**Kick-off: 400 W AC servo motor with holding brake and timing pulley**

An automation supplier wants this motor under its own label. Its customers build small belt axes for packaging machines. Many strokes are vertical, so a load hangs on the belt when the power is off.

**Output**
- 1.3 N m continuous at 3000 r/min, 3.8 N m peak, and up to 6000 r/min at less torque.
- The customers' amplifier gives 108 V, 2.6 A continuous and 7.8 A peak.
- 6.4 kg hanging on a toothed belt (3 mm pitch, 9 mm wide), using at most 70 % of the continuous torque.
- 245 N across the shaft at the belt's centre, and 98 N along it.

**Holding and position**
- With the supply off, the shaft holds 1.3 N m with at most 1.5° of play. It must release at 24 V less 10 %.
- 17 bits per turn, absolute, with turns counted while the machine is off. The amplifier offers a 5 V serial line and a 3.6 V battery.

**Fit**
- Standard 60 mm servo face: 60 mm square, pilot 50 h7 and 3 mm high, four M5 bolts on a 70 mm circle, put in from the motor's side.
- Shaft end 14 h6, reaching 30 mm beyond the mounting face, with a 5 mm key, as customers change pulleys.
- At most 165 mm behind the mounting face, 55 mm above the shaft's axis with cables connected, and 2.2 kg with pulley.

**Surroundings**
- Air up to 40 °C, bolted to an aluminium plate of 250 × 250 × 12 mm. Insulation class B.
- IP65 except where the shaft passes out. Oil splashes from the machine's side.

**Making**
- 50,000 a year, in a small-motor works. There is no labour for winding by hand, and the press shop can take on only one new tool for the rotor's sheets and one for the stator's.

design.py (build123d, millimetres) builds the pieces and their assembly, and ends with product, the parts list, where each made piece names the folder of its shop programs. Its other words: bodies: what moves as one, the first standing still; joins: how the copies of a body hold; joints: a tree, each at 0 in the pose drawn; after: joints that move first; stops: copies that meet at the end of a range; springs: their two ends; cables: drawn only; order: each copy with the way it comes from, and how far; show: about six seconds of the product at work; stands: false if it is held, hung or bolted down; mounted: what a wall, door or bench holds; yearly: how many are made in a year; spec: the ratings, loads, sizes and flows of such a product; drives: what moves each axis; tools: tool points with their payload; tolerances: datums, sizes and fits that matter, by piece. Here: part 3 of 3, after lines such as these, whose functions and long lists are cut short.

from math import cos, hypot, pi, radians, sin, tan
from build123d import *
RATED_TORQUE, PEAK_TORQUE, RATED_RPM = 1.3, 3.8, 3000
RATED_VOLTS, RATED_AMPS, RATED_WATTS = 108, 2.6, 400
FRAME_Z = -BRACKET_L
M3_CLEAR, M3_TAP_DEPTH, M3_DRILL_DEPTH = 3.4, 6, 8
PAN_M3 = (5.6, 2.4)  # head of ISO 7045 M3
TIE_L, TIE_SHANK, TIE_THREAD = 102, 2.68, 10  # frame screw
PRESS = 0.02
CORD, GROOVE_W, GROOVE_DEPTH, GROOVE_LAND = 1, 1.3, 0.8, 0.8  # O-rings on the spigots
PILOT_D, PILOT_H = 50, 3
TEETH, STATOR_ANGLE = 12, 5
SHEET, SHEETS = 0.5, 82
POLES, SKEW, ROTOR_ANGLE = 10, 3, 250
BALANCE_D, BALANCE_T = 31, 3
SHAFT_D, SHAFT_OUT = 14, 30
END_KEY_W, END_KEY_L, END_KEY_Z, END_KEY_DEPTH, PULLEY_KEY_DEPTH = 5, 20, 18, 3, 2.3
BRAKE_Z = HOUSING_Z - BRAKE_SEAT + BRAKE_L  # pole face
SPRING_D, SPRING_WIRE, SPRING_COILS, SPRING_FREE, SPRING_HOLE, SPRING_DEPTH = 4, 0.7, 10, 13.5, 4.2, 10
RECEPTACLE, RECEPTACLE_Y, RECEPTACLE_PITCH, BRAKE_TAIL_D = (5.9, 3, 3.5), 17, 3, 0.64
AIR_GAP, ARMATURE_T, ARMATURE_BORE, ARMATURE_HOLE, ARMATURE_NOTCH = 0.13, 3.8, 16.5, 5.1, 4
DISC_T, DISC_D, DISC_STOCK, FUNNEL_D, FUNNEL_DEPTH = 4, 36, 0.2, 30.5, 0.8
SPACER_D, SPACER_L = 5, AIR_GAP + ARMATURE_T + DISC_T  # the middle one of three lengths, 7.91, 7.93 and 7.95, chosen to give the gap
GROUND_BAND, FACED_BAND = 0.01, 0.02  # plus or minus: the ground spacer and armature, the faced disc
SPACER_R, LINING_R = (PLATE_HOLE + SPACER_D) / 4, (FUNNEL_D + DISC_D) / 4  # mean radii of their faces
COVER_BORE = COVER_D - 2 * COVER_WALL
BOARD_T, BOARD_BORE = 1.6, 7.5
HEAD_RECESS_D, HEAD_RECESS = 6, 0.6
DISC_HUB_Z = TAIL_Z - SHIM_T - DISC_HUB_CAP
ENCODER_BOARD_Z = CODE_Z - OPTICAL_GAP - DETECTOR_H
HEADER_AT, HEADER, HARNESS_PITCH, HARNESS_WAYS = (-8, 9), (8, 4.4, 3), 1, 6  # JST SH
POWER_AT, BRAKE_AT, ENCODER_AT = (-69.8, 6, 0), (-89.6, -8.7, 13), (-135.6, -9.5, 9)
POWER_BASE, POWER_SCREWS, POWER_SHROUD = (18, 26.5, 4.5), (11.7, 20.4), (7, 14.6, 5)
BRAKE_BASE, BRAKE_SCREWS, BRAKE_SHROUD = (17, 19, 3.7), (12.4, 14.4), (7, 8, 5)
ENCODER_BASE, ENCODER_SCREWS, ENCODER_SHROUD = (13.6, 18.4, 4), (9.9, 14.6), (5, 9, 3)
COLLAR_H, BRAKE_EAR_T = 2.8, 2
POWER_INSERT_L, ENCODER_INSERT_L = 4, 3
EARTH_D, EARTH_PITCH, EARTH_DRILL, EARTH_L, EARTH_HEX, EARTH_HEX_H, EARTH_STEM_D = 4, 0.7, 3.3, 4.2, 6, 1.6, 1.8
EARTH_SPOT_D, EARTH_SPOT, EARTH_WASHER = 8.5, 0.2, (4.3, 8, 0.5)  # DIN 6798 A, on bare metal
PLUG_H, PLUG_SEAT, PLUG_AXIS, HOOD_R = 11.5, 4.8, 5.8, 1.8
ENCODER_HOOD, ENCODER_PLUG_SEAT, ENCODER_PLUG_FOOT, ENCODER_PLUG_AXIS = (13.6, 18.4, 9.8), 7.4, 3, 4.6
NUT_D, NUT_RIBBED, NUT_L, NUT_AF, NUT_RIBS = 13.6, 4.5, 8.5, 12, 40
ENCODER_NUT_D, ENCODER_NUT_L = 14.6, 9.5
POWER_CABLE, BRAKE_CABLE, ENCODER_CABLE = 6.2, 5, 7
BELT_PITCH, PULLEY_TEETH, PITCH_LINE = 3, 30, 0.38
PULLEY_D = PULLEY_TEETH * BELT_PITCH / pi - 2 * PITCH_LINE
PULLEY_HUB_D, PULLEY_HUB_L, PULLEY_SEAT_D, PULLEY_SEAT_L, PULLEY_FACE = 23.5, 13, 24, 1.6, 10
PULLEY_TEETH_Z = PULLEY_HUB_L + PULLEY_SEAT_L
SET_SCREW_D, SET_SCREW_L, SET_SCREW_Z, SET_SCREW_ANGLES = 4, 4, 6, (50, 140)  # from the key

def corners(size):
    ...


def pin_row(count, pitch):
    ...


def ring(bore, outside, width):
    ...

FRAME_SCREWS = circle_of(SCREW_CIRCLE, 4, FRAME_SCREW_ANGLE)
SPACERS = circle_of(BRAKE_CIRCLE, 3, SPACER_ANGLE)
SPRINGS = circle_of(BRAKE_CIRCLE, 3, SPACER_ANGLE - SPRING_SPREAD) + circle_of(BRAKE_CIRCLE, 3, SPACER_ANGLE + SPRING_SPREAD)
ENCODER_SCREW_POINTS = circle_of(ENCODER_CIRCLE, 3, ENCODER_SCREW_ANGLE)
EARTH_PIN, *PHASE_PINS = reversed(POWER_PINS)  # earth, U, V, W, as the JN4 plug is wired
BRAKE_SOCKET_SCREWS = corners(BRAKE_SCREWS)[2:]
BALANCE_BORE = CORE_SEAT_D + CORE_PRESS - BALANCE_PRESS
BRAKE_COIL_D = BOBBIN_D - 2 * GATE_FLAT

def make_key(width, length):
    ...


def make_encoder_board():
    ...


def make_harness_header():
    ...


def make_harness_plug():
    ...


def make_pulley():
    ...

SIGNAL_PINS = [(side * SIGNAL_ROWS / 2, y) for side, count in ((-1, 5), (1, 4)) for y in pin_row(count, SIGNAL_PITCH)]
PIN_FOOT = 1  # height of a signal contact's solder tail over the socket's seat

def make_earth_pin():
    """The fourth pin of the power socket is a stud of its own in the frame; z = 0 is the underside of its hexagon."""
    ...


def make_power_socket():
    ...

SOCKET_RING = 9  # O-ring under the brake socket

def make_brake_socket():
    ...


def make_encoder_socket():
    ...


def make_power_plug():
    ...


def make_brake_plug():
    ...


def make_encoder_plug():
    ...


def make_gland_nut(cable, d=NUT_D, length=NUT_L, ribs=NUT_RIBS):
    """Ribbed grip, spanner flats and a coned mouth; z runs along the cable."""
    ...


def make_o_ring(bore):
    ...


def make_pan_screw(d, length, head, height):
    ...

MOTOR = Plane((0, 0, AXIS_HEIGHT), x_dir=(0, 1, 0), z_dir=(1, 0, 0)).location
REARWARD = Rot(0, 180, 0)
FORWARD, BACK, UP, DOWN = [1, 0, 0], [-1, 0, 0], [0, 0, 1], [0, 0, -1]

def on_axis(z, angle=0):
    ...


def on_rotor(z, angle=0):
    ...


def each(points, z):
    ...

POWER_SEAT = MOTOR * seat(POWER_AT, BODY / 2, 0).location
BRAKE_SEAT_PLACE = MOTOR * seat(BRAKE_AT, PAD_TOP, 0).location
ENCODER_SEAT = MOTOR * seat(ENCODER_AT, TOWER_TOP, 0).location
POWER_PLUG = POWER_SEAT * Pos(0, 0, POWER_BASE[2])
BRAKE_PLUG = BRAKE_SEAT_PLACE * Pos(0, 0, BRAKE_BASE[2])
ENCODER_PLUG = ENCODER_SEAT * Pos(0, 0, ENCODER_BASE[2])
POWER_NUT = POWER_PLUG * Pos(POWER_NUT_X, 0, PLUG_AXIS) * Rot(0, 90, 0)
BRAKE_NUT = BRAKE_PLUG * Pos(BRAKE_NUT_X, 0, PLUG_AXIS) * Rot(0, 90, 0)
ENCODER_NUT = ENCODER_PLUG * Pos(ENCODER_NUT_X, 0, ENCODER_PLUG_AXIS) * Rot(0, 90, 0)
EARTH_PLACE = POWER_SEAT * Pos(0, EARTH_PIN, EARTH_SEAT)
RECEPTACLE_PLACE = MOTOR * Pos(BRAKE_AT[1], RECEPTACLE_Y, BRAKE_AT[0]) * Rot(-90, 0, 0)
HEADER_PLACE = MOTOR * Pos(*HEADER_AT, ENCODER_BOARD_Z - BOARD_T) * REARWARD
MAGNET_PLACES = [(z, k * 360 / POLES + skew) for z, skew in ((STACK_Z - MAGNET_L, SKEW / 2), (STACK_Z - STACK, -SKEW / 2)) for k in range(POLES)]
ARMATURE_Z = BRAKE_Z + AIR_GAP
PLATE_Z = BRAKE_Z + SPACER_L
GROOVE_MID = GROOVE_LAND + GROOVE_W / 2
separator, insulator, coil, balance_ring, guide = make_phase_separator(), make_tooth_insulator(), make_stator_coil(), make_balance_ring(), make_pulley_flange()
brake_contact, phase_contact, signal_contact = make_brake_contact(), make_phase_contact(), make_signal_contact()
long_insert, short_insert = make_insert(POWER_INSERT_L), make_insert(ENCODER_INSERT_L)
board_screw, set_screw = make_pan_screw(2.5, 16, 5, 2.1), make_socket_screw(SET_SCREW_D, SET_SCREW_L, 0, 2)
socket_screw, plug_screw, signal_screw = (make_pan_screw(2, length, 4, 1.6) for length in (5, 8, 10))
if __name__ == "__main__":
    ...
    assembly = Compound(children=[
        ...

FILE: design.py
        on_axis(DISC_HUB_Z + HEAD_RECESS) * REARWARD * make_pan_screw(3, 8, *PAN_M3),  # Hub screw-1
        on_axis(ENCODER_BOARD_Z) * REARWARD * make_encoder_board(),  # Encoder board-1
        *[place * REARWARD * board_screw for place in each(ENCODER_SCREW_POINTS, ENCODER_BOARD_Z - BOARD_T)],  # Board screw
        HEADER_PLACE * make_harness_header(),  # Harness header-1
        HEADER_PLACE * make_harness_plug(),  # Harness plug-1
        EARTH_PLACE * Pos(0, 0, -EARTH_WASHER[2]) * ring(*EARTH_WASHER),  # Earth washer-1
        EARTH_PLACE * make_earth_pin(),  # Earth pin-1
        POWER_SEAT * make_power_socket(),  # Power socket-1
        *[POWER_SEAT * Pos(0, y) * phase_contact for y in PHASE_PINS],  # Phase contact
        *[POWER_PLUG * Pos(x, y) * long_insert for x, y in corners(POWER_SCREWS)],  # Power insert
        BRAKE_SEAT_PLACE * Pos(0, 0, GROOVE_DEPTH / 2) * make_o_ring(SOCKET_RING),  # Socket O-ring-1
        BRAKE_SEAT_PLACE * make_brake_socket(),  # Brake socket-1
        *[BRAKE_SEAT_PLACE * Rot(0, 0, turn) * brake_contact for turn in (0, 180)],  # Brake contact
        *[BRAKE_SEAT_PLACE * Pos(x, y, BRAKE_EAR_T) * socket_screw for x, y in BRAKE_SOCKET_SCREWS],  # Socket screw
        ENCODER_SEAT * make_encoder_socket(),  # Encoder socket-1
        *[ENCODER_SEAT * Pos(x, y) * signal_contact for x, y in SIGNAL_PINS],  # Signal contact
        *[ENCODER_PLUG * Pos(x, y) * short_insert for x, y in corners(ENCODER_SCREWS)],  # Encoder insert
        POWER_PLUG * make_power_plug(),  # Power plug-1
        POWER_NUT * make_gland_nut(POWER_CABLE),  # Power gland nut-1
        BRAKE_PLUG * make_brake_plug(),  # Brake plug-1
        BRAKE_NUT * make_gland_nut(BRAKE_CABLE),  # Brake gland nut-1
        ENCODER_PLUG * make_encoder_plug(),  # Encoder plug-1
        ENCODER_NUT * make_gland_nut(ENCODER_CABLE, ENCODER_NUT_D, ENCODER_NUT_L, 0),  # Encoder gland nut-1
        *[plug * Pos(x, y, PLUG_SEAT) * plug_screw for plug, screws in ((POWER_PLUG, POWER_SCREWS), (BRAKE_PLUG, BRAKE_SCREWS)) for x, y in corners(screws)[:2]],  # Plug screw
        *[ENCODER_PLUG * Pos(x, y, ENCODER_PLUG_SEAT) * signal_screw for x, y in corners(ENCODER_SCREWS)],  # Encoder plug screw
        on_rotor(END_KEY_Z) * Pos(SHAFT_D / 2 - END_KEY_DEPTH, 0) * make_key(END_KEY_W, END_KEY_L),  # Pulley key-1
        on_rotor(PILOT_H) * make_pulley(),  # Pulley-1
        on_axis(PILOT_H + PULLEY_TEETH_Z) * REARWARD * guide,  # Pulley flange-1
        on_axis(PILOT_H + PULLEY_TEETH_Z + PULLEY_FACE) * guide,  # Pulley flange-2
        *[on_rotor(PILOT_H + SET_SCREW_Z, angle) * Pos(SHAFT_D / 2 + SET_SCREW_L, 0) * Rot(0, 90, 0) * set_screw for angle in SET_SCREW_ANGLES],  # Set screw
    ])


def copies(name, count=1, first=1):
    return [f"{name}-{k}" for k in range(first, first + count)]


def point(place, x=0, y=0, z=0):
    return list((place * Pos(x, y, z)).position)


def heading(place, x=0, y=0, z=0):
    return list((place * Pos(x, y, z)).position - place.position)


def made(material, finish, **more):
    return {"material": material, "finish": finish, **more}


def bought(name, material, finish, **more):
    return {"bought": name, "material": material, "finish": finish, **more}


def tapped(d, pitch, points, z, depth):
    return [{"male": False, "d": d, "pitch": pitch, "from": [x, y, z], "to": [x, y, z + depth]} for x, y in points]


def cable(d, finish, *points):
    return {"d": d, "finish": finish, "through": [["stator", *p] for p in points]}


def put(names, way, travel, **more):
    return {"put": [names] if isinstance(names, str) else names, "from": way, "travel": travel, **more}


def with_washers(name, first, travel):
    """Four screws, each of which takes its washer before it goes in."""
    steps = []
    for screw, washer in zip(copies(name, 4), copies("Spring washer", 4, first)):
        steps += [{"group": screw.lower(), "steps": [{"put": [screw]}, put(washer, FORWARD, travel)]}, put("@" + screw.lower(), BACK, travel)]
    return steps


# the bought sockets and plugs are drawn without their gaskets and spring contacts
POWER_SOCKET = "power socket JN4 for casting in, 3 pins and a way for the earth pin, 250 V 9 A, IP65"
BRAKE_SOCKET = "brake socket JN4, 2 pins, 24 V 3 A, IP65"
ENCODER_SOCKET = "encoder socket, 9 pins, IP65"
POWER_PLUG_NAME = "right-angle power plug JN4, 4 ways, 250 V 9 A, with cable gland"
BRAKE_PLUG_NAME = "right-angle brake plug JN4, 2 ways, 24 V 3 A, with cable gland"
ENCODER_PLUG_NAME = "right-angle encoder plug, 9 ways, with cable gland"
HARNESS = "wire-to-board connector of the JST SH pattern, 6 ways, keyed, 125 C"

PIECES = {
    "Front bracket": made("aluminium A380", "aluminium", threads=tapped(3, 0.5, FRAME_SCREWS, FRAME_Z, M3_TAP_DEPTH)),
    "Stator frame": made("aluminium 6063-T6", "#2b2c30 paint"),
    "Brake housing": made("aluminium A380", "#2b2c30 paint"),
    "Encoder cover": made("PBT-GF30 V0", "#26272a plastic"),
    "Frame screw": made("bolt steel 23MnB4", "zinc steel", threads=[{"male": True, "d": 3, "pitch": 0.5, "from": [0, 0, -TIE_L], "to": [0, 0, TIE_THREAD - TIE_L]}]),
    "Rating label": made("PET", "white plastic"),
    "Warning label": made("PET", "white plastic"),
    "Earth pin": made("brass C260", "gold", threads=[{"male": True, "d": EARTH_D, "pitch": EARTH_PITCH, "from": [0, 0, -EARTH_L], "to": [0, 0, -EARTH_PITCH]}]),
    "Stator lamination": made("electrical steel M400-50A", "steel"),
    "Phase separator": made("PET", "white plastic"),
    "Tooth insulator": made("PA6 V0", "#e6e0cc plastic"),
    "Wiring board": made("FR4", "green plastic"),
    "Shaft": made("steel C45", "steel"),
    "Rotor lamination": made("electrical steel M400-50A", "steel"),
    "Balance ring": made("brass C360", "brass"),
    "Brake hub": made("sintered steel", "steel"),
    "Magnet body": made("sintered steel", "blackened steel"),
    "Brake bobbin": made("PA6-GF30 V0", "#e6e0cc plastic"),
    "Brake spring": made("spring steel", "steel"),
    "Brake spacer": made("cold-heading steel C10C", "blackened steel"),
    "Armature": made("steel DC01", "blackened steel"),
    "Friction disc": made("bakelite", "#5a4632 plastic"),
    "Brake plate": made("steel DC01", "blackened steel"),
    "Encoder holder": made("PBT-GF30", "black plastic"),
    "Disc hub": made("aluminium 6061-T6", "aluminium"),
    "Encoder board": made("FR4", "green plastic"),
    "Pulley": made("aluminium 6061-T6", "aluminium", set=True),
    "Pulley flange": made("aluminium 5052-H32", "aluminium"),
}
for piece, entry in PIECES.items():
    entry["folder"] = piece.lower().replace(" ", "_")
PIECES |= {
    "Stator coil": bought("enamelled copper wire 0.355 mm, grade 1, class F, 112 turns, 2.08 ohms", "copper", "copper", grams=10.9),
    "Coil pin": bought("terminal pin 0.6 x 5, knurled foot, tinned", "phosphor bronze", "tin"),
    "Stator resin": bought("filled epoxy casting resin, class F, V0", "epoxy", "black plastic", grams=21),
    "Brake coil": bought("enamelled copper wire 0.19 mm, class B, 1240 turns, 73 ohms, 24 V 7.9 W", "copper", "copper", grams=31),
    "Brake receptacle": bought("receptacle, 2 ways, pitch 3, for pins of 0.64, 3 A, 125 C", "PA6-GF30 V0", "white plastic"),
    "Magnet": bought("neodymium magnet N42SH, crowned segment 20.3 x 7.6 x 2.8, 1.8 at its edges, nickel-plated", "neodymium", "nickel", grams=2.8),
    "Rotor band": bought("glass-fibre banding tape 0.15 mm, with epoxy", "glass fibre", "clear", grams=1),
    "Front bearing outer ring": {"bought": "BEARING 6202"},
    "Front bearing inner ring": {"bought": "BEARING 6202"},
    "Rear bearing outer ring": {"bought": "BEARING 6001"},
    "Rear bearing inner ring": {"bought": "BEARING 6001"},
    "Oil seal": bought("radial shaft seal 15 x 37 x 7, NBR", "rubber NBR", "black rubber", grams=9),
    "Bore circlip": bought("retaining ring DIN 472 35 x 1.5", "spring steel", "blackened steel", flexible=True),
    "Shaft circlip": bought("retaining ring DIN 471 15 x 1", "spring steel", "blackened steel", flexible=True),
    "Wave washer": bought("wave spring washer 22.5 x 27.5 x 0.3, free height 2.7, 35 N at 1.2", "spring steel", "blackened steel", flexible=True),
    "Bracket O-ring": {"bought": "ORING 52x1"},
    "Frame O-ring": {"bought": "ORING 53x1"},
    "Cover O-ring": {"bought": "ORING 47x1"},
    "Socket O-ring": {"bought": "ORING 9x1"},
    "Dowel": {"bought": "ISO2338 3x8"},
    "Stator dowel": {"bought": "ISO2338 2.5x4"},
    "Encoder dowel": {"bought": "ISO2338 2.5x14"},
    "Hub key": bought("parallel key DIN 6885 A 3 x 3 x 6", "steel C45", "steel"),
    "Pulley key": bought("parallel key DIN 6885 A 5 x 5 x 20", "steel C45", "steel"),
    "Shim": bought("shim ring DIN 988 3 x 6 x 0.3", "spring steel", "steel"),
    "Earth washer": bought("serrated lock washer DIN 6798 A 4.3, tinned", "phosphor bronze", "tin"),
    "Spring washer": bought("spring lock washer JIS B 1251 M3", "spring steel", "zinc steel"),
    "Cover screw": {"bought": "ISO7045 M3x10", "finish": "zinc steel"},
    "Plate screw": {"bought": "ISO10642 M3x16"},
    "Brake screw": {"bought": "ISO4762 M3x16"},
    "Hub screw": {"bought": "ISO7045 M3x8"},
    "Board screw": {"bought": "ISO7045 M2.5x16"},
    "Socket screw": {"bought": "ISO7045 M2x5", "finish": "zinc steel"},
    "Plug screw": {"bought": "ISO7045 M2x8", "finish": "zinc steel"},
    "Encoder plug screw": {"bought": "ISO7045 M2x10", "finish": "zinc steel"},
    "Set screw": {"bought": "ISO4026 M4x4"},
    "Code disc": bought("glass code disc 26 x 11.6 x 1 for the iC-PN2656, three chrome nonius tracks of 256 lines", "glass", "clear"),
    "Counter magnet": bought("sintered neodymium ring magnet N42SH 15 x 11.6 x 1, magnetised axially, two poles on its face, nickel-plated", "neodymium", "nickel", grams=0.5),
    "Emitter": bought("infrared LED 850 nm 20 mA with collimating lens", "PC", "clear"),
    "Harness header": bought(HARNESS, "PA6-GF30 V0", "white plastic"),
    "Harness plug": bought(HARNESS, "PA6-GF30 V0", "white plastic"),
    "Power socket": bought(POWER_SOCKET, "PBT-GF30 V0", "black plastic"),
    "Phase contact": bought(POWER_SOCKET, "brass C260", "gold"),
    "Power insert": bought(POWER_SOCKET, "brass C360", "nickel", threads=tapped(2, 0.4, [(0, 0)], 0, -POWER_INSERT_L)),
    "Brake socket": bought(BRAKE_SOCKET, "PBT-GF30 V0", "black plastic", threads=tapped(2, 0.4, corners(BRAKE_SCREWS)[:2], BRAKE_BASE[2], -BRAKE_BASE[2])),
    "Brake contact": bought(BRAKE_SOCKET, "brass C260", "gold"),
    "Encoder socket": bought(ENCODER_SOCKET, "PBT-GF30 V0", "black plastic"),
    "Signal contact": bought(ENCODER_SOCKET, "brass C260", "gold"),
    "Encoder insert": bought(ENCODER_SOCKET, "brass C360", "nickel", threads=tapped(2, 0.4, [(0, 0)], 0, -ENCODER_INSERT_L)),
    "Power plug": bought(POWER_PLUG_NAME, "PBT-GF30 V0", "black plastic"),
    "Power gland nut": bought(POWER_PLUG_NAME, "PBT-GF30 V0", "black plastic"),
    "Brake plug": bought(BRAKE_PLUG_NAME, "PBT-GF30 V0", "black plastic"),
    "Brake gland nut": bought(BRAKE_PLUG_NAME, "PBT-GF30 V0", "black plastic"),
    "Encoder plug": bought(ENCODER_PLUG_NAME, "PBT-GF30 V0", "black plastic"),
    "Encoder gland nut": bought(ENCODER_PLUG_NAME, "PBT-GF30 V0", "black plastic"),
}

STATOR_SHEETS, ROTOR_SHEETS = copies("Stator lamination", SHEETS), copies("Rotor lamination", SHEETS)
SEPARATORS, PINS = copies("Phase separator", TEETH), copies("Coil pin", 2 * TEETH)
INSULATORS, COILS, MAGNETS = copies("Tooth insulator", 2 * TEETH), copies("Stator coil", TEETH), copies("Magnet", 2 * POLES)


def lead_out(d, finish, nut, length, *way):
    """A cable from inside its plug, out through the gland and away to the amplifier."""
    along = heading(nut, z=1)
    return cable(d, finish, [point(nut), along], [point(nut, z=length), along], *([list(p)] for p in way[:-1]), [list(way[-1]), FORWARD])


def brake_lead(offset):
    """An end of the coil, potted with it."""
    x = BRAKE_AT[1] + offset
    return cable(0.5, "copper", [point(MOTOR, x, (BRAKE_COIL_D ** 2 / 4 - x ** 2) ** 0.5, BRAKE_AT[0]), UP], [point(RECEPTACLE_PLACE, offset), UP])


def harness_wire(way, pin, colour):
    """It lies in a loop behind the board, so that the cover comes off far enough to unplug it."""
    end, low = HEADER[1] / 2 + 2, HEADER[2] / 2
    loop = [(end, low, UP), (end + 2.2, low + 2.2, BACK), (end, low + 4.4, DOWN), (-20, low + 4.4, DOWN), (-22.2, low + 6.6, BACK), (-20, low + 8.8, UP), (end, low + 8.8, UP)]
    return cable(0.6, colour, *([point(HEADER_PLACE, way, y, z), along] for y, z, along in loop), [point(HEADER_PLACE, way, end + 9, low + 2.5)],
                 [point(ENCODER_SEAT, *pin, PIN_FOOT), UP])


# Supply rails, all from the amplifier's cabinet, behind its circuit breaker and overload trip; its stop button opens the main contactor and the brake relay:
#   motor    3 x 108 V, 2.6 A rated, 7.8 A peak, from the amplifier's U, V, W: power cable 4 x 0.75 mm2, power socket, its three tails, wiring board, coil pins, coils
#   earth    from the amplifier's PE: power cable, earth pin, which is screwed into the frame
#   brake    24 V, 0.33 A, from its own supply through the brake relay: brake cable 2 x 0.5 mm2, brake socket, receptacle, brake coil
#   encoder  5 V, 0.15 A, with the RS-485 pair to the amplifier's encoder input: encoder cable, encoder socket, harness, encoder board
#   emitter  16 mA at most from the 5 V, through the detector's own control, by its two legs; dark while the supply is off
#   counter  3.6 V from the amplifier's battery, by the encoder cable: some 30 uA for the controller and its two Hall sensors, only while the 5 V is off
CABLES = [
    lead_out(POWER_CABLE, "#9a9a98 rubber", POWER_NUT, NUT_L, (-34, 12, 70), (-16, 26.5, 70), (-5, 33, 70), (12, 35, 70), (34, 34, 67), (68, 40, 38), (113, 48, POWER_CABLE / 2)),
    lead_out(BRAKE_CABLE, "#a09e94 rubber", BRAKE_NUT, NUT_L, (-59, -12, 69.5), (-47, -4.5, 67), (-35, 7, 64.2), (-18, 28, 63), (-6, 41, 63), (10, 46, 62), (34, 46, 56),
             (68, 52, 30), (113, 58, BRAKE_CABLE / 2)),
    lead_out(ENCODER_CABLE, "#aaa592 rubber", ENCODER_NUT, ENCODER_NUT_L, (-94, -20.6, 72.2), (-73, -24, 74.2), (-52, -17, 73.5), (-31, -5, 71), (-9, 13.5, 67), (12, 22, 66),
             (36, 21, 62), (70, 27, 34), (113, 37, ENCODER_CABLE / 2)),
    *[brake_lead(offset) for offset in pin_row(2, RECEPTACLE_PITCH)],
    *[harness_wire(way, pin, colour + " plastic") for way, pin, colour in zip(reversed(pin_row(HARNESS_WAYS, HARNESS_PITCH)), [SIGNAL_PINS[k] for k in (0, 5, 1, 6, 2, 7)],
                                                                              ("red", "black", "blue", "white", "orange", "green"))],
]

POWER_PARTS = ["Power socket-1", *copies("Phase contact", 3), *copies("Power insert", 4)]
BRAKE_PARTS = ["Brake socket-1", *copies("Brake contact", 2)]
ENCODER_PARTS = ["Encoder socket-1", *copies("Signal contact", len(SIGNAL_PINS)), *copies("Encoder insert", 4)]

JOINS = [
    # the laminations carry a bonding varnish and are baked into stacks; the warmed frame shrinks onto the stator's, and the rotor's is keyed and pressed on
    *[[a, b, "glue"] for sheets in (STATOR_SHEETS, ROTOR_SHEETS) for a, b in zip(sheets, sheets[1:])],
    *[[sheet, "Stator frame-1", "press"] for sheet in STATOR_SHEETS],
    *[[sheet, "Shaft-1", "press"] for sheet in ROTOR_SHEETS],
    # the wound stator is cast in resin in its frame, and the power socket with it
    *[[half, STATOR_SHEETS[0 if k < TEETH else -1], "glue"] for k, half in enumerate(INSULATORS)],
    *[[COILS[k % TEETH], half, "glue"] for halves in (SEPARATORS, INSULATORS) for k, half in enumerate(halves)],
    *[[pin, other, join] for k, pin in enumerate(PINS) for other, join in ((INSULATORS[TEETH + k // 2], "press"), (COILS[k // 2], "solder"), ("Wiring board-1", "solder"))],
    *[[tail, "Wiring board-1", "solder"] for tail in copies("Phase contact", 3)],
    *[["Stator resin-1", other, "glue"] for other in ("Stator frame-1", "Power socket-1", "Earth pin-1", "Wiring board-1", *COILS)],
    # each magnet is bedded in epoxy on the edges of its row's sheets
    *[[magnet, other, "glue"] for k, magnet in enumerate(MAGNETS) for other in (f"Balance ring-{k // POLES + 1}", "Rotor band-1")],
    *[[copy, "Shaft-1", "press"] for copy in (*copies("Balance ring", 2), "Front bearing inner ring-1", "Rear bearing inner ring-1", "Brake hub-1")],
    ["Dowel-1", "Front bracket-1", "press"],
    *[[dowel, "Brake housing-1", "press"] for dowel in ("Dowel-2", *copies("Encoder dowel", 2))],
    ["Stator dowel-1", "Stator frame-1", "press"],
    ["Oil seal-1", "Front bracket-1", "press"],
    # the brake coil is potted, with its receptacle
    ["Brake bobbin-1", "Magnet body-1", "glue"],
    ["Brake receptacle-1", "Magnet body-1", "glue"],
    ["Brake coil-1", "Brake bobbin-1", "glue"],
    ["Code disc-1", "Disc hub-1", "glue"],
    ["Counter magnet-1", "Disc hub-1", "glue"],
    ["Emitter-1", "Encoder holder-1", "glue"],
    ["Emitter-1", "Encoder board-1", "solder"],
    ["Harness header-1", "Encoder board-1", "solder"],
    ["Encoder socket-1", "Encoder cover-1", "weld"],
    *[[label, "Stator frame-1", "glue"] for label in ("Rating label-1", "Warning label-1")],
    ["Pulley key-1", "Shaft-1", "glue"],  # retaining compound, as the keyway is open
    *[["Pulley-1", flange, "stake"] for flange in copies("Pulley flange", 2)],
    # threadlocker on the screws that turn or are shaken; the others have a lock washer or a plug's gasket under them
    *[[screw, thread, "glue"] for name, count, thread in (("Set screw", 2, "Pulley-1"), ("Hub screw", 1, "Shaft-1"), ("Plate screw", 3, "Magnet body-1"),
                                                          ("Brake screw", 3, "Magnet body-1"), ("Board screw", 3, "Brake housing-1"), ("Socket screw", 2, "Brake housing-1"))
      for screw in copies(name, count)],
]

ORDER = [
    {"group": "stator", "steps": [
        {"group": "wound core", "steps": [
            {"put": STATOR_SHEETS[:1]},
            *[put(sheet, BACK, 3) for sheet in STATOR_SHEETS[1:]],
            *[put(half, FORWARD, 22) for half in INSULATORS[:TEETH]],
            *[put(half, BACK, 22) for half in INSULATORS[TEETH:]],
            put(PINS, BACK, 5),
            *[{"put": [coil], "in_place": "wound"} for coil in COILS],  # in layers, with the stack opened out on its hinges; then it is closed round a mandrel
            put(SEPARATORS, FORWARD, 50),  # while the closing stack still leaves room between the coils
            put("Wiring board-1", BACK, 10),
        ]},
        {"put": ["Stator frame-1"]},
        put("Stator dowel-1", UP, 8),
        put("@wound core", BACK, 60),  # into the warmed frame, along the dowel and onto the shoulder
        {"group": "earth pin", "steps": [{"put": ["Earth pin-1"]}, put("Earth washer-1", DOWN, 6)]},
        put("@earth pin", UP, 8),
        put(POWER_PARTS, UP, 15),  # its tails are soldered to the board through the frame's open rear end
        {"put": ["Stator resin-1"], "in_place": "poured"},
    ]},
    {"group": "brake", "steps": [
        {"put": ["Magnet body-1"]},
        {"group": "brake coil", "steps": [{"put": ["Brake bobbin-1"]}, {"put": ["Brake coil-1"], "in_place": "wound"}]},
        put("@brake coil", FORWARD, 21),
        put("Brake receptacle-1", FORWARD, 6),
        put(copies("Brake spring", 6), FORWARD, 14),
        put("Armature-1", FORWARD, 6),
        put(copies("Brake spacer", 3), FORWARD, 8),  # three of one length, chosen by the measured thickness of armature and disc together
        put("Friction disc-1", FORWARD, 8),
        put("Brake plate-1", FORWARD, 5),
        put(copies("Plate screw", 3), FORWARD, 20),  # with the disc centred on a mandrel
    ]},
    {"group": "rotor", "steps": [
        {"put": ["Shaft-1"]},
        put("Balance ring-1", BACK, 110),
        {"group": "rotor core", "steps": [{"put": ROTOR_SHEETS[:1]}, *[put(sheet, BACK, 3) for sheet in ROTOR_SHEETS[1:]]]},
        put("@rotor core", BACK, 105),
        put("Balance ring-2", BACK, 65),
        *[put(magnet, heading(on_rotor(z, angle), x=1), 6) for magnet, (z, angle) in zip(MAGNETS, MAGNET_PLACES)],
        {"put": ["Rotor band-1"], "in_place": "wound"},
        put("Hub key-1", heading(on_rotor(0), x=1), 14),
        put("Brake hub-1", BACK, 58),
        put("Shaft circlip-2", BACK, 50),
        put("@brake", BACK, 58),  # turned by hand until the hub, which is in view, slips into the disc
        put(["Rear bearing outer ring-1", "Rear bearing inner ring-1"], BACK, 22),  # pressed by its inner ring, with the shaft's collar on the anvil
    ]},
    {"group": "rear end", "steps": [
        {"put": ["Brake housing-1"]},
        put("Dowel-2", FORWARD, 8),
        put(copies("Encoder dowel", 2), BACK, 8),
        put("Frame O-ring-1", FORWARD, 8),
        put("Wave washer-1", FORWARD, 50),
    ]},
    {"group": "pulley", "steps": [
        {"put": ["Pulley-1"]},
        put("Pulley flange-1", BACK, 20),
        put("Pulley flange-2", FORWARD, 6),
    ]},
    {"put": ["Front bracket-1"]},
    put("Dowel-1", BACK, 8),
    put("Bracket O-ring-1", BACK, 8),
    put(["Front bearing outer ring-1", "Front bearing inner ring-1"], BACK, 20),
    put("Bore circlip-1", BACK, 10),
    put("@stator", BACK, 15),
    put("@rotor", BACK, 115),  # guided through the stator, and pressed home by the shaft's tail while a sleeve backs the front bearing's inner ring
    put("Shaft circlip-1", FORWARD, 40),
    put("@rear end", BACK, 60),  # it slides over bearing and brake
    put(copies("Brake screw", 3), BACK, 20),  # the shaft turns the brake until its threads lie under the holes
    *with_washers("Frame screw", 1, TIE_L + 15),
    put("Socket O-ring-1", UP, 5),
    put(BRAKE_PARTS, UP, 18),
    put(copies("Socket screw", 2), UP, 15),
    put("Encoder holder-1", BACK, 14),
    put("Emitter-1", BACK, 12),
    put("Shim-1", BACK, 8),  # chosen by the measured height of the shaft's end over the holder's posts
    put("Disc hub-1", BACK, 15),
    put("Hub screw-1", BACK, 15),
    put("Code disc-1", BACK, 8),  # centred under a microscope on the turning shaft, to 0.005, before its glue is cured; what remains is measured and stored on the board
    put("Counter magnet-1", BACK, 8),
    {"group": "encoder board", "steps": [{"put": ["Encoder board-1"]}, put(["Harness header-1", "Harness plug-1"], BACK, 5)]},  # the plug comes with the cover's harness
    put("@encoder board", BACK, 8),
    put(copies("Board screw", 3), BACK, 22),
    put("Cover O-ring-1", BACK, 20),
    {"group": "cover", "steps": [{"put": ["Encoder cover-1"]}, put(ENCODER_PARTS, UP, 10)]},
    put("@cover", BACK, 28),
    *with_washers("Cover screw", 5, 35),
    put("Oil seal-1", FORWARD, 40),
    put("Rating label-1", [0, -1, 0], 5),
    put("Warning label-1", [0, 1, 0], 5),
    put("Pulley key-1", heading(on_rotor(0), x=1), 8),
    put("@pulley", FORWARD, 32),
    *[put(screw, heading(on_rotor(0, angle), x=1), 30) for screw, angle in zip(copies("Set screw", 2), SET_SCREW_ANGLES)],
    put(["Power plug-1", "Power gland nut-1"], UP, 12),
    put(["Brake plug-1", "Brake gland nut-1"], UP, 16),
    put(["Encoder plug-1", "Encoder gland nut-1"], UP, 12),
    put(copies("Plug screw", 4), UP, 20),
    put(copies("Encoder plug screw", 4), UP, 15),
]

BELT_PLANE = on_axis(PILOT_H + PULLEY_TEETH_Z + PULLEY_FACE / 2)

product = {
    "name": "400 W AC servo motor with brake and timing pulley",
    "yearly": 50000,
    "pieces": PIECES,
    "bodies": {
        "stator": ["Front bracket-1"],
        "rotor": ["Shaft-1", *ROTOR_SHEETS, *MAGNETS, "Rotor band-1", *copies("Balance ring", 2), "Front bearing inner ring-1", "Rear bearing inner ring-1", *copies("Shaft circlip", 2), "Hub key-1",
                  "Brake hub-1", "Shim-1", "Disc hub-1", "Code disc-1", "Counter magnet-1", "Hub screw-1", "Pulley key-1", "Pulley-1", *copies("Pulley flange", 2), *copies("Set screw", 2)],
        "armature": ["Armature-1"],
        "disc": ["Friction disc-1"],
    },
    "joins": JOINS,
    "joints": [
        {"name": "shaft", "type": "hinge", "on": "stator", "moves": "rotor", "at": point(MOTOR), "axis": FORWARD, "after": {"brake": AIR_GAP, "disc": AIR_GAP / 2}},
        # the brake coil draws the armature back against the springs, and the disc floats free on its splines
        {"name": "brake", "type": "slide", "on": "stator", "moves": "armature", "at": point(on_axis(ARMATURE_Z)), "axis": BACK, "range": [0, AIR_GAP]},
        {"name": "disc", "type": "slide", "on": "rotor", "moves": "disc", "at": point(on_axis(PLATE_Z)), "axis": BACK, "range": [0, AIR_GAP], "after": {"brake": AIR_GAP}},
    ],
    "stops": [
        {"joint": "brake", "at": 0, "between": ["Armature-1", "Friction disc-1"]},
        {"joint": "brake", "at": AIR_GAP, "between": ["Armature-1", "Magnet body-1"]},
        {"joint": "disc", "at": 0, "between": ["Friction disc-1", "Brake plate-1"]},
        {"joint": "disc", "at": AIR_GAP, "between": ["Friction disc-1", "Armature-1"]},
    ],
    "springs": [{"copy": copy, "from": ["stator", point(MOTOR, x, y, BRAKE_Z - SPRING_DEPTH)], "to": ["armature", point(MOTOR, x, y, ARMATURE_Z)]}
                for copy, (x, y) in zip(copies("Brake spring", 6), SPRINGS)],
    # the rated speed; with less torque it runs on to 6000 r/min
    "drives": [{"joint": "shaft", "by": ["Stator lamination-20", "Magnet-1"], "rated": RATED_TORQUE, "peak": PEAK_TORQUE, "speed": RATED_RPM * 6, "brake": True}],
    "tools": [{"on": "Pulley-1", "at": point(BELT_PLANE, PULLEY_D / 2 + PITCH_LINE), "payload_kg": 6.4}],
    "cables": CABLES,
    "order": ORDER,
    "show": [
        {"move": {"brake": AIR_GAP, "disc": AIR_GAP / 2}, "seconds": 0.4},
        {"move": {"shaft": 720}, "seconds": 2.4},
        {"move": {"shaft": 630}, "seconds": 0.6},
        {"move": {"shaft": 540}, "seconds": 0.6},
        {"move": {"shaft": 0}, "seconds": 1.6},
        {"move": {"brake": 0, "disc": 0}, "seconds": 0.4},
    ],
    # the bore that the cover's O-ring seals in; the shaft end is 14 h6 and the pilot 50 h7; the balance ring's press fit; the three thicknesses that set the brake's air gap
    "tolerances": {"Encoder cover": {"features": [{"at": [0, -COVER_BORE / 2, -GROOVE_MID], "size": [0, 0.23]}]},
                   "Shaft": {"features": [{"at": [PRESS / 4 - SHAFT_D / 2, 0, END_KEY_Z], "size": [0, PRESS / 2]}]},
                   "Front bracket": {"features": [{"at": [PILOT_D / 2, 0, PILOT_H / 2], "size": "h7"}]},
                   "Balance ring": {"features": [{"at": [BALANCE_BORE / 2, 0, BALANCE_T / 2], "size": "JS7"}]},
                   "Brake spacer": {"datums": [[SPACER_R, 0, 0]], "features": [{"at": [SPACER_R, 0, SPACER_L], "place": GROUND_BAND}]},
                   "Armature": {"datums": [[LINING_R, 0, 0], *([x, y, ARMATURE_T / 2] for x, y in SPACERS[:2])],
                                "features": [{"at": [LINING_R, 0, ARMATURE_T], "place": GROUND_BAND}]},
                   "Friction disc": {"datums": [[LINING_R, 0, 0]], "features": [{"at": [LINING_R, 0, DISC_T], "place": FACED_BAND}]}},
    "stands": False,
    "mounted": ["Front bracket-1"],
    "spec": {
        "grams": 1978,
        "volts": RATED_VOLTS, "watts": RATED_WATTS, "ip": 65,
        "mates": [["Front bracket-1", "PCD 70"]],
        "loads": [{"on": "Pulley-1", "newtons": 245, "way": [0, 0, -1], "at": point(BELT_PLANE)}, {"on": "Shaft-1", "newtons": 98, "way": BACK, "at": point(on_axis(SHAFT_OUT))},
                  {"joint": "shaft", "newton_metres": PEAK_TORQUE}],
    },
}
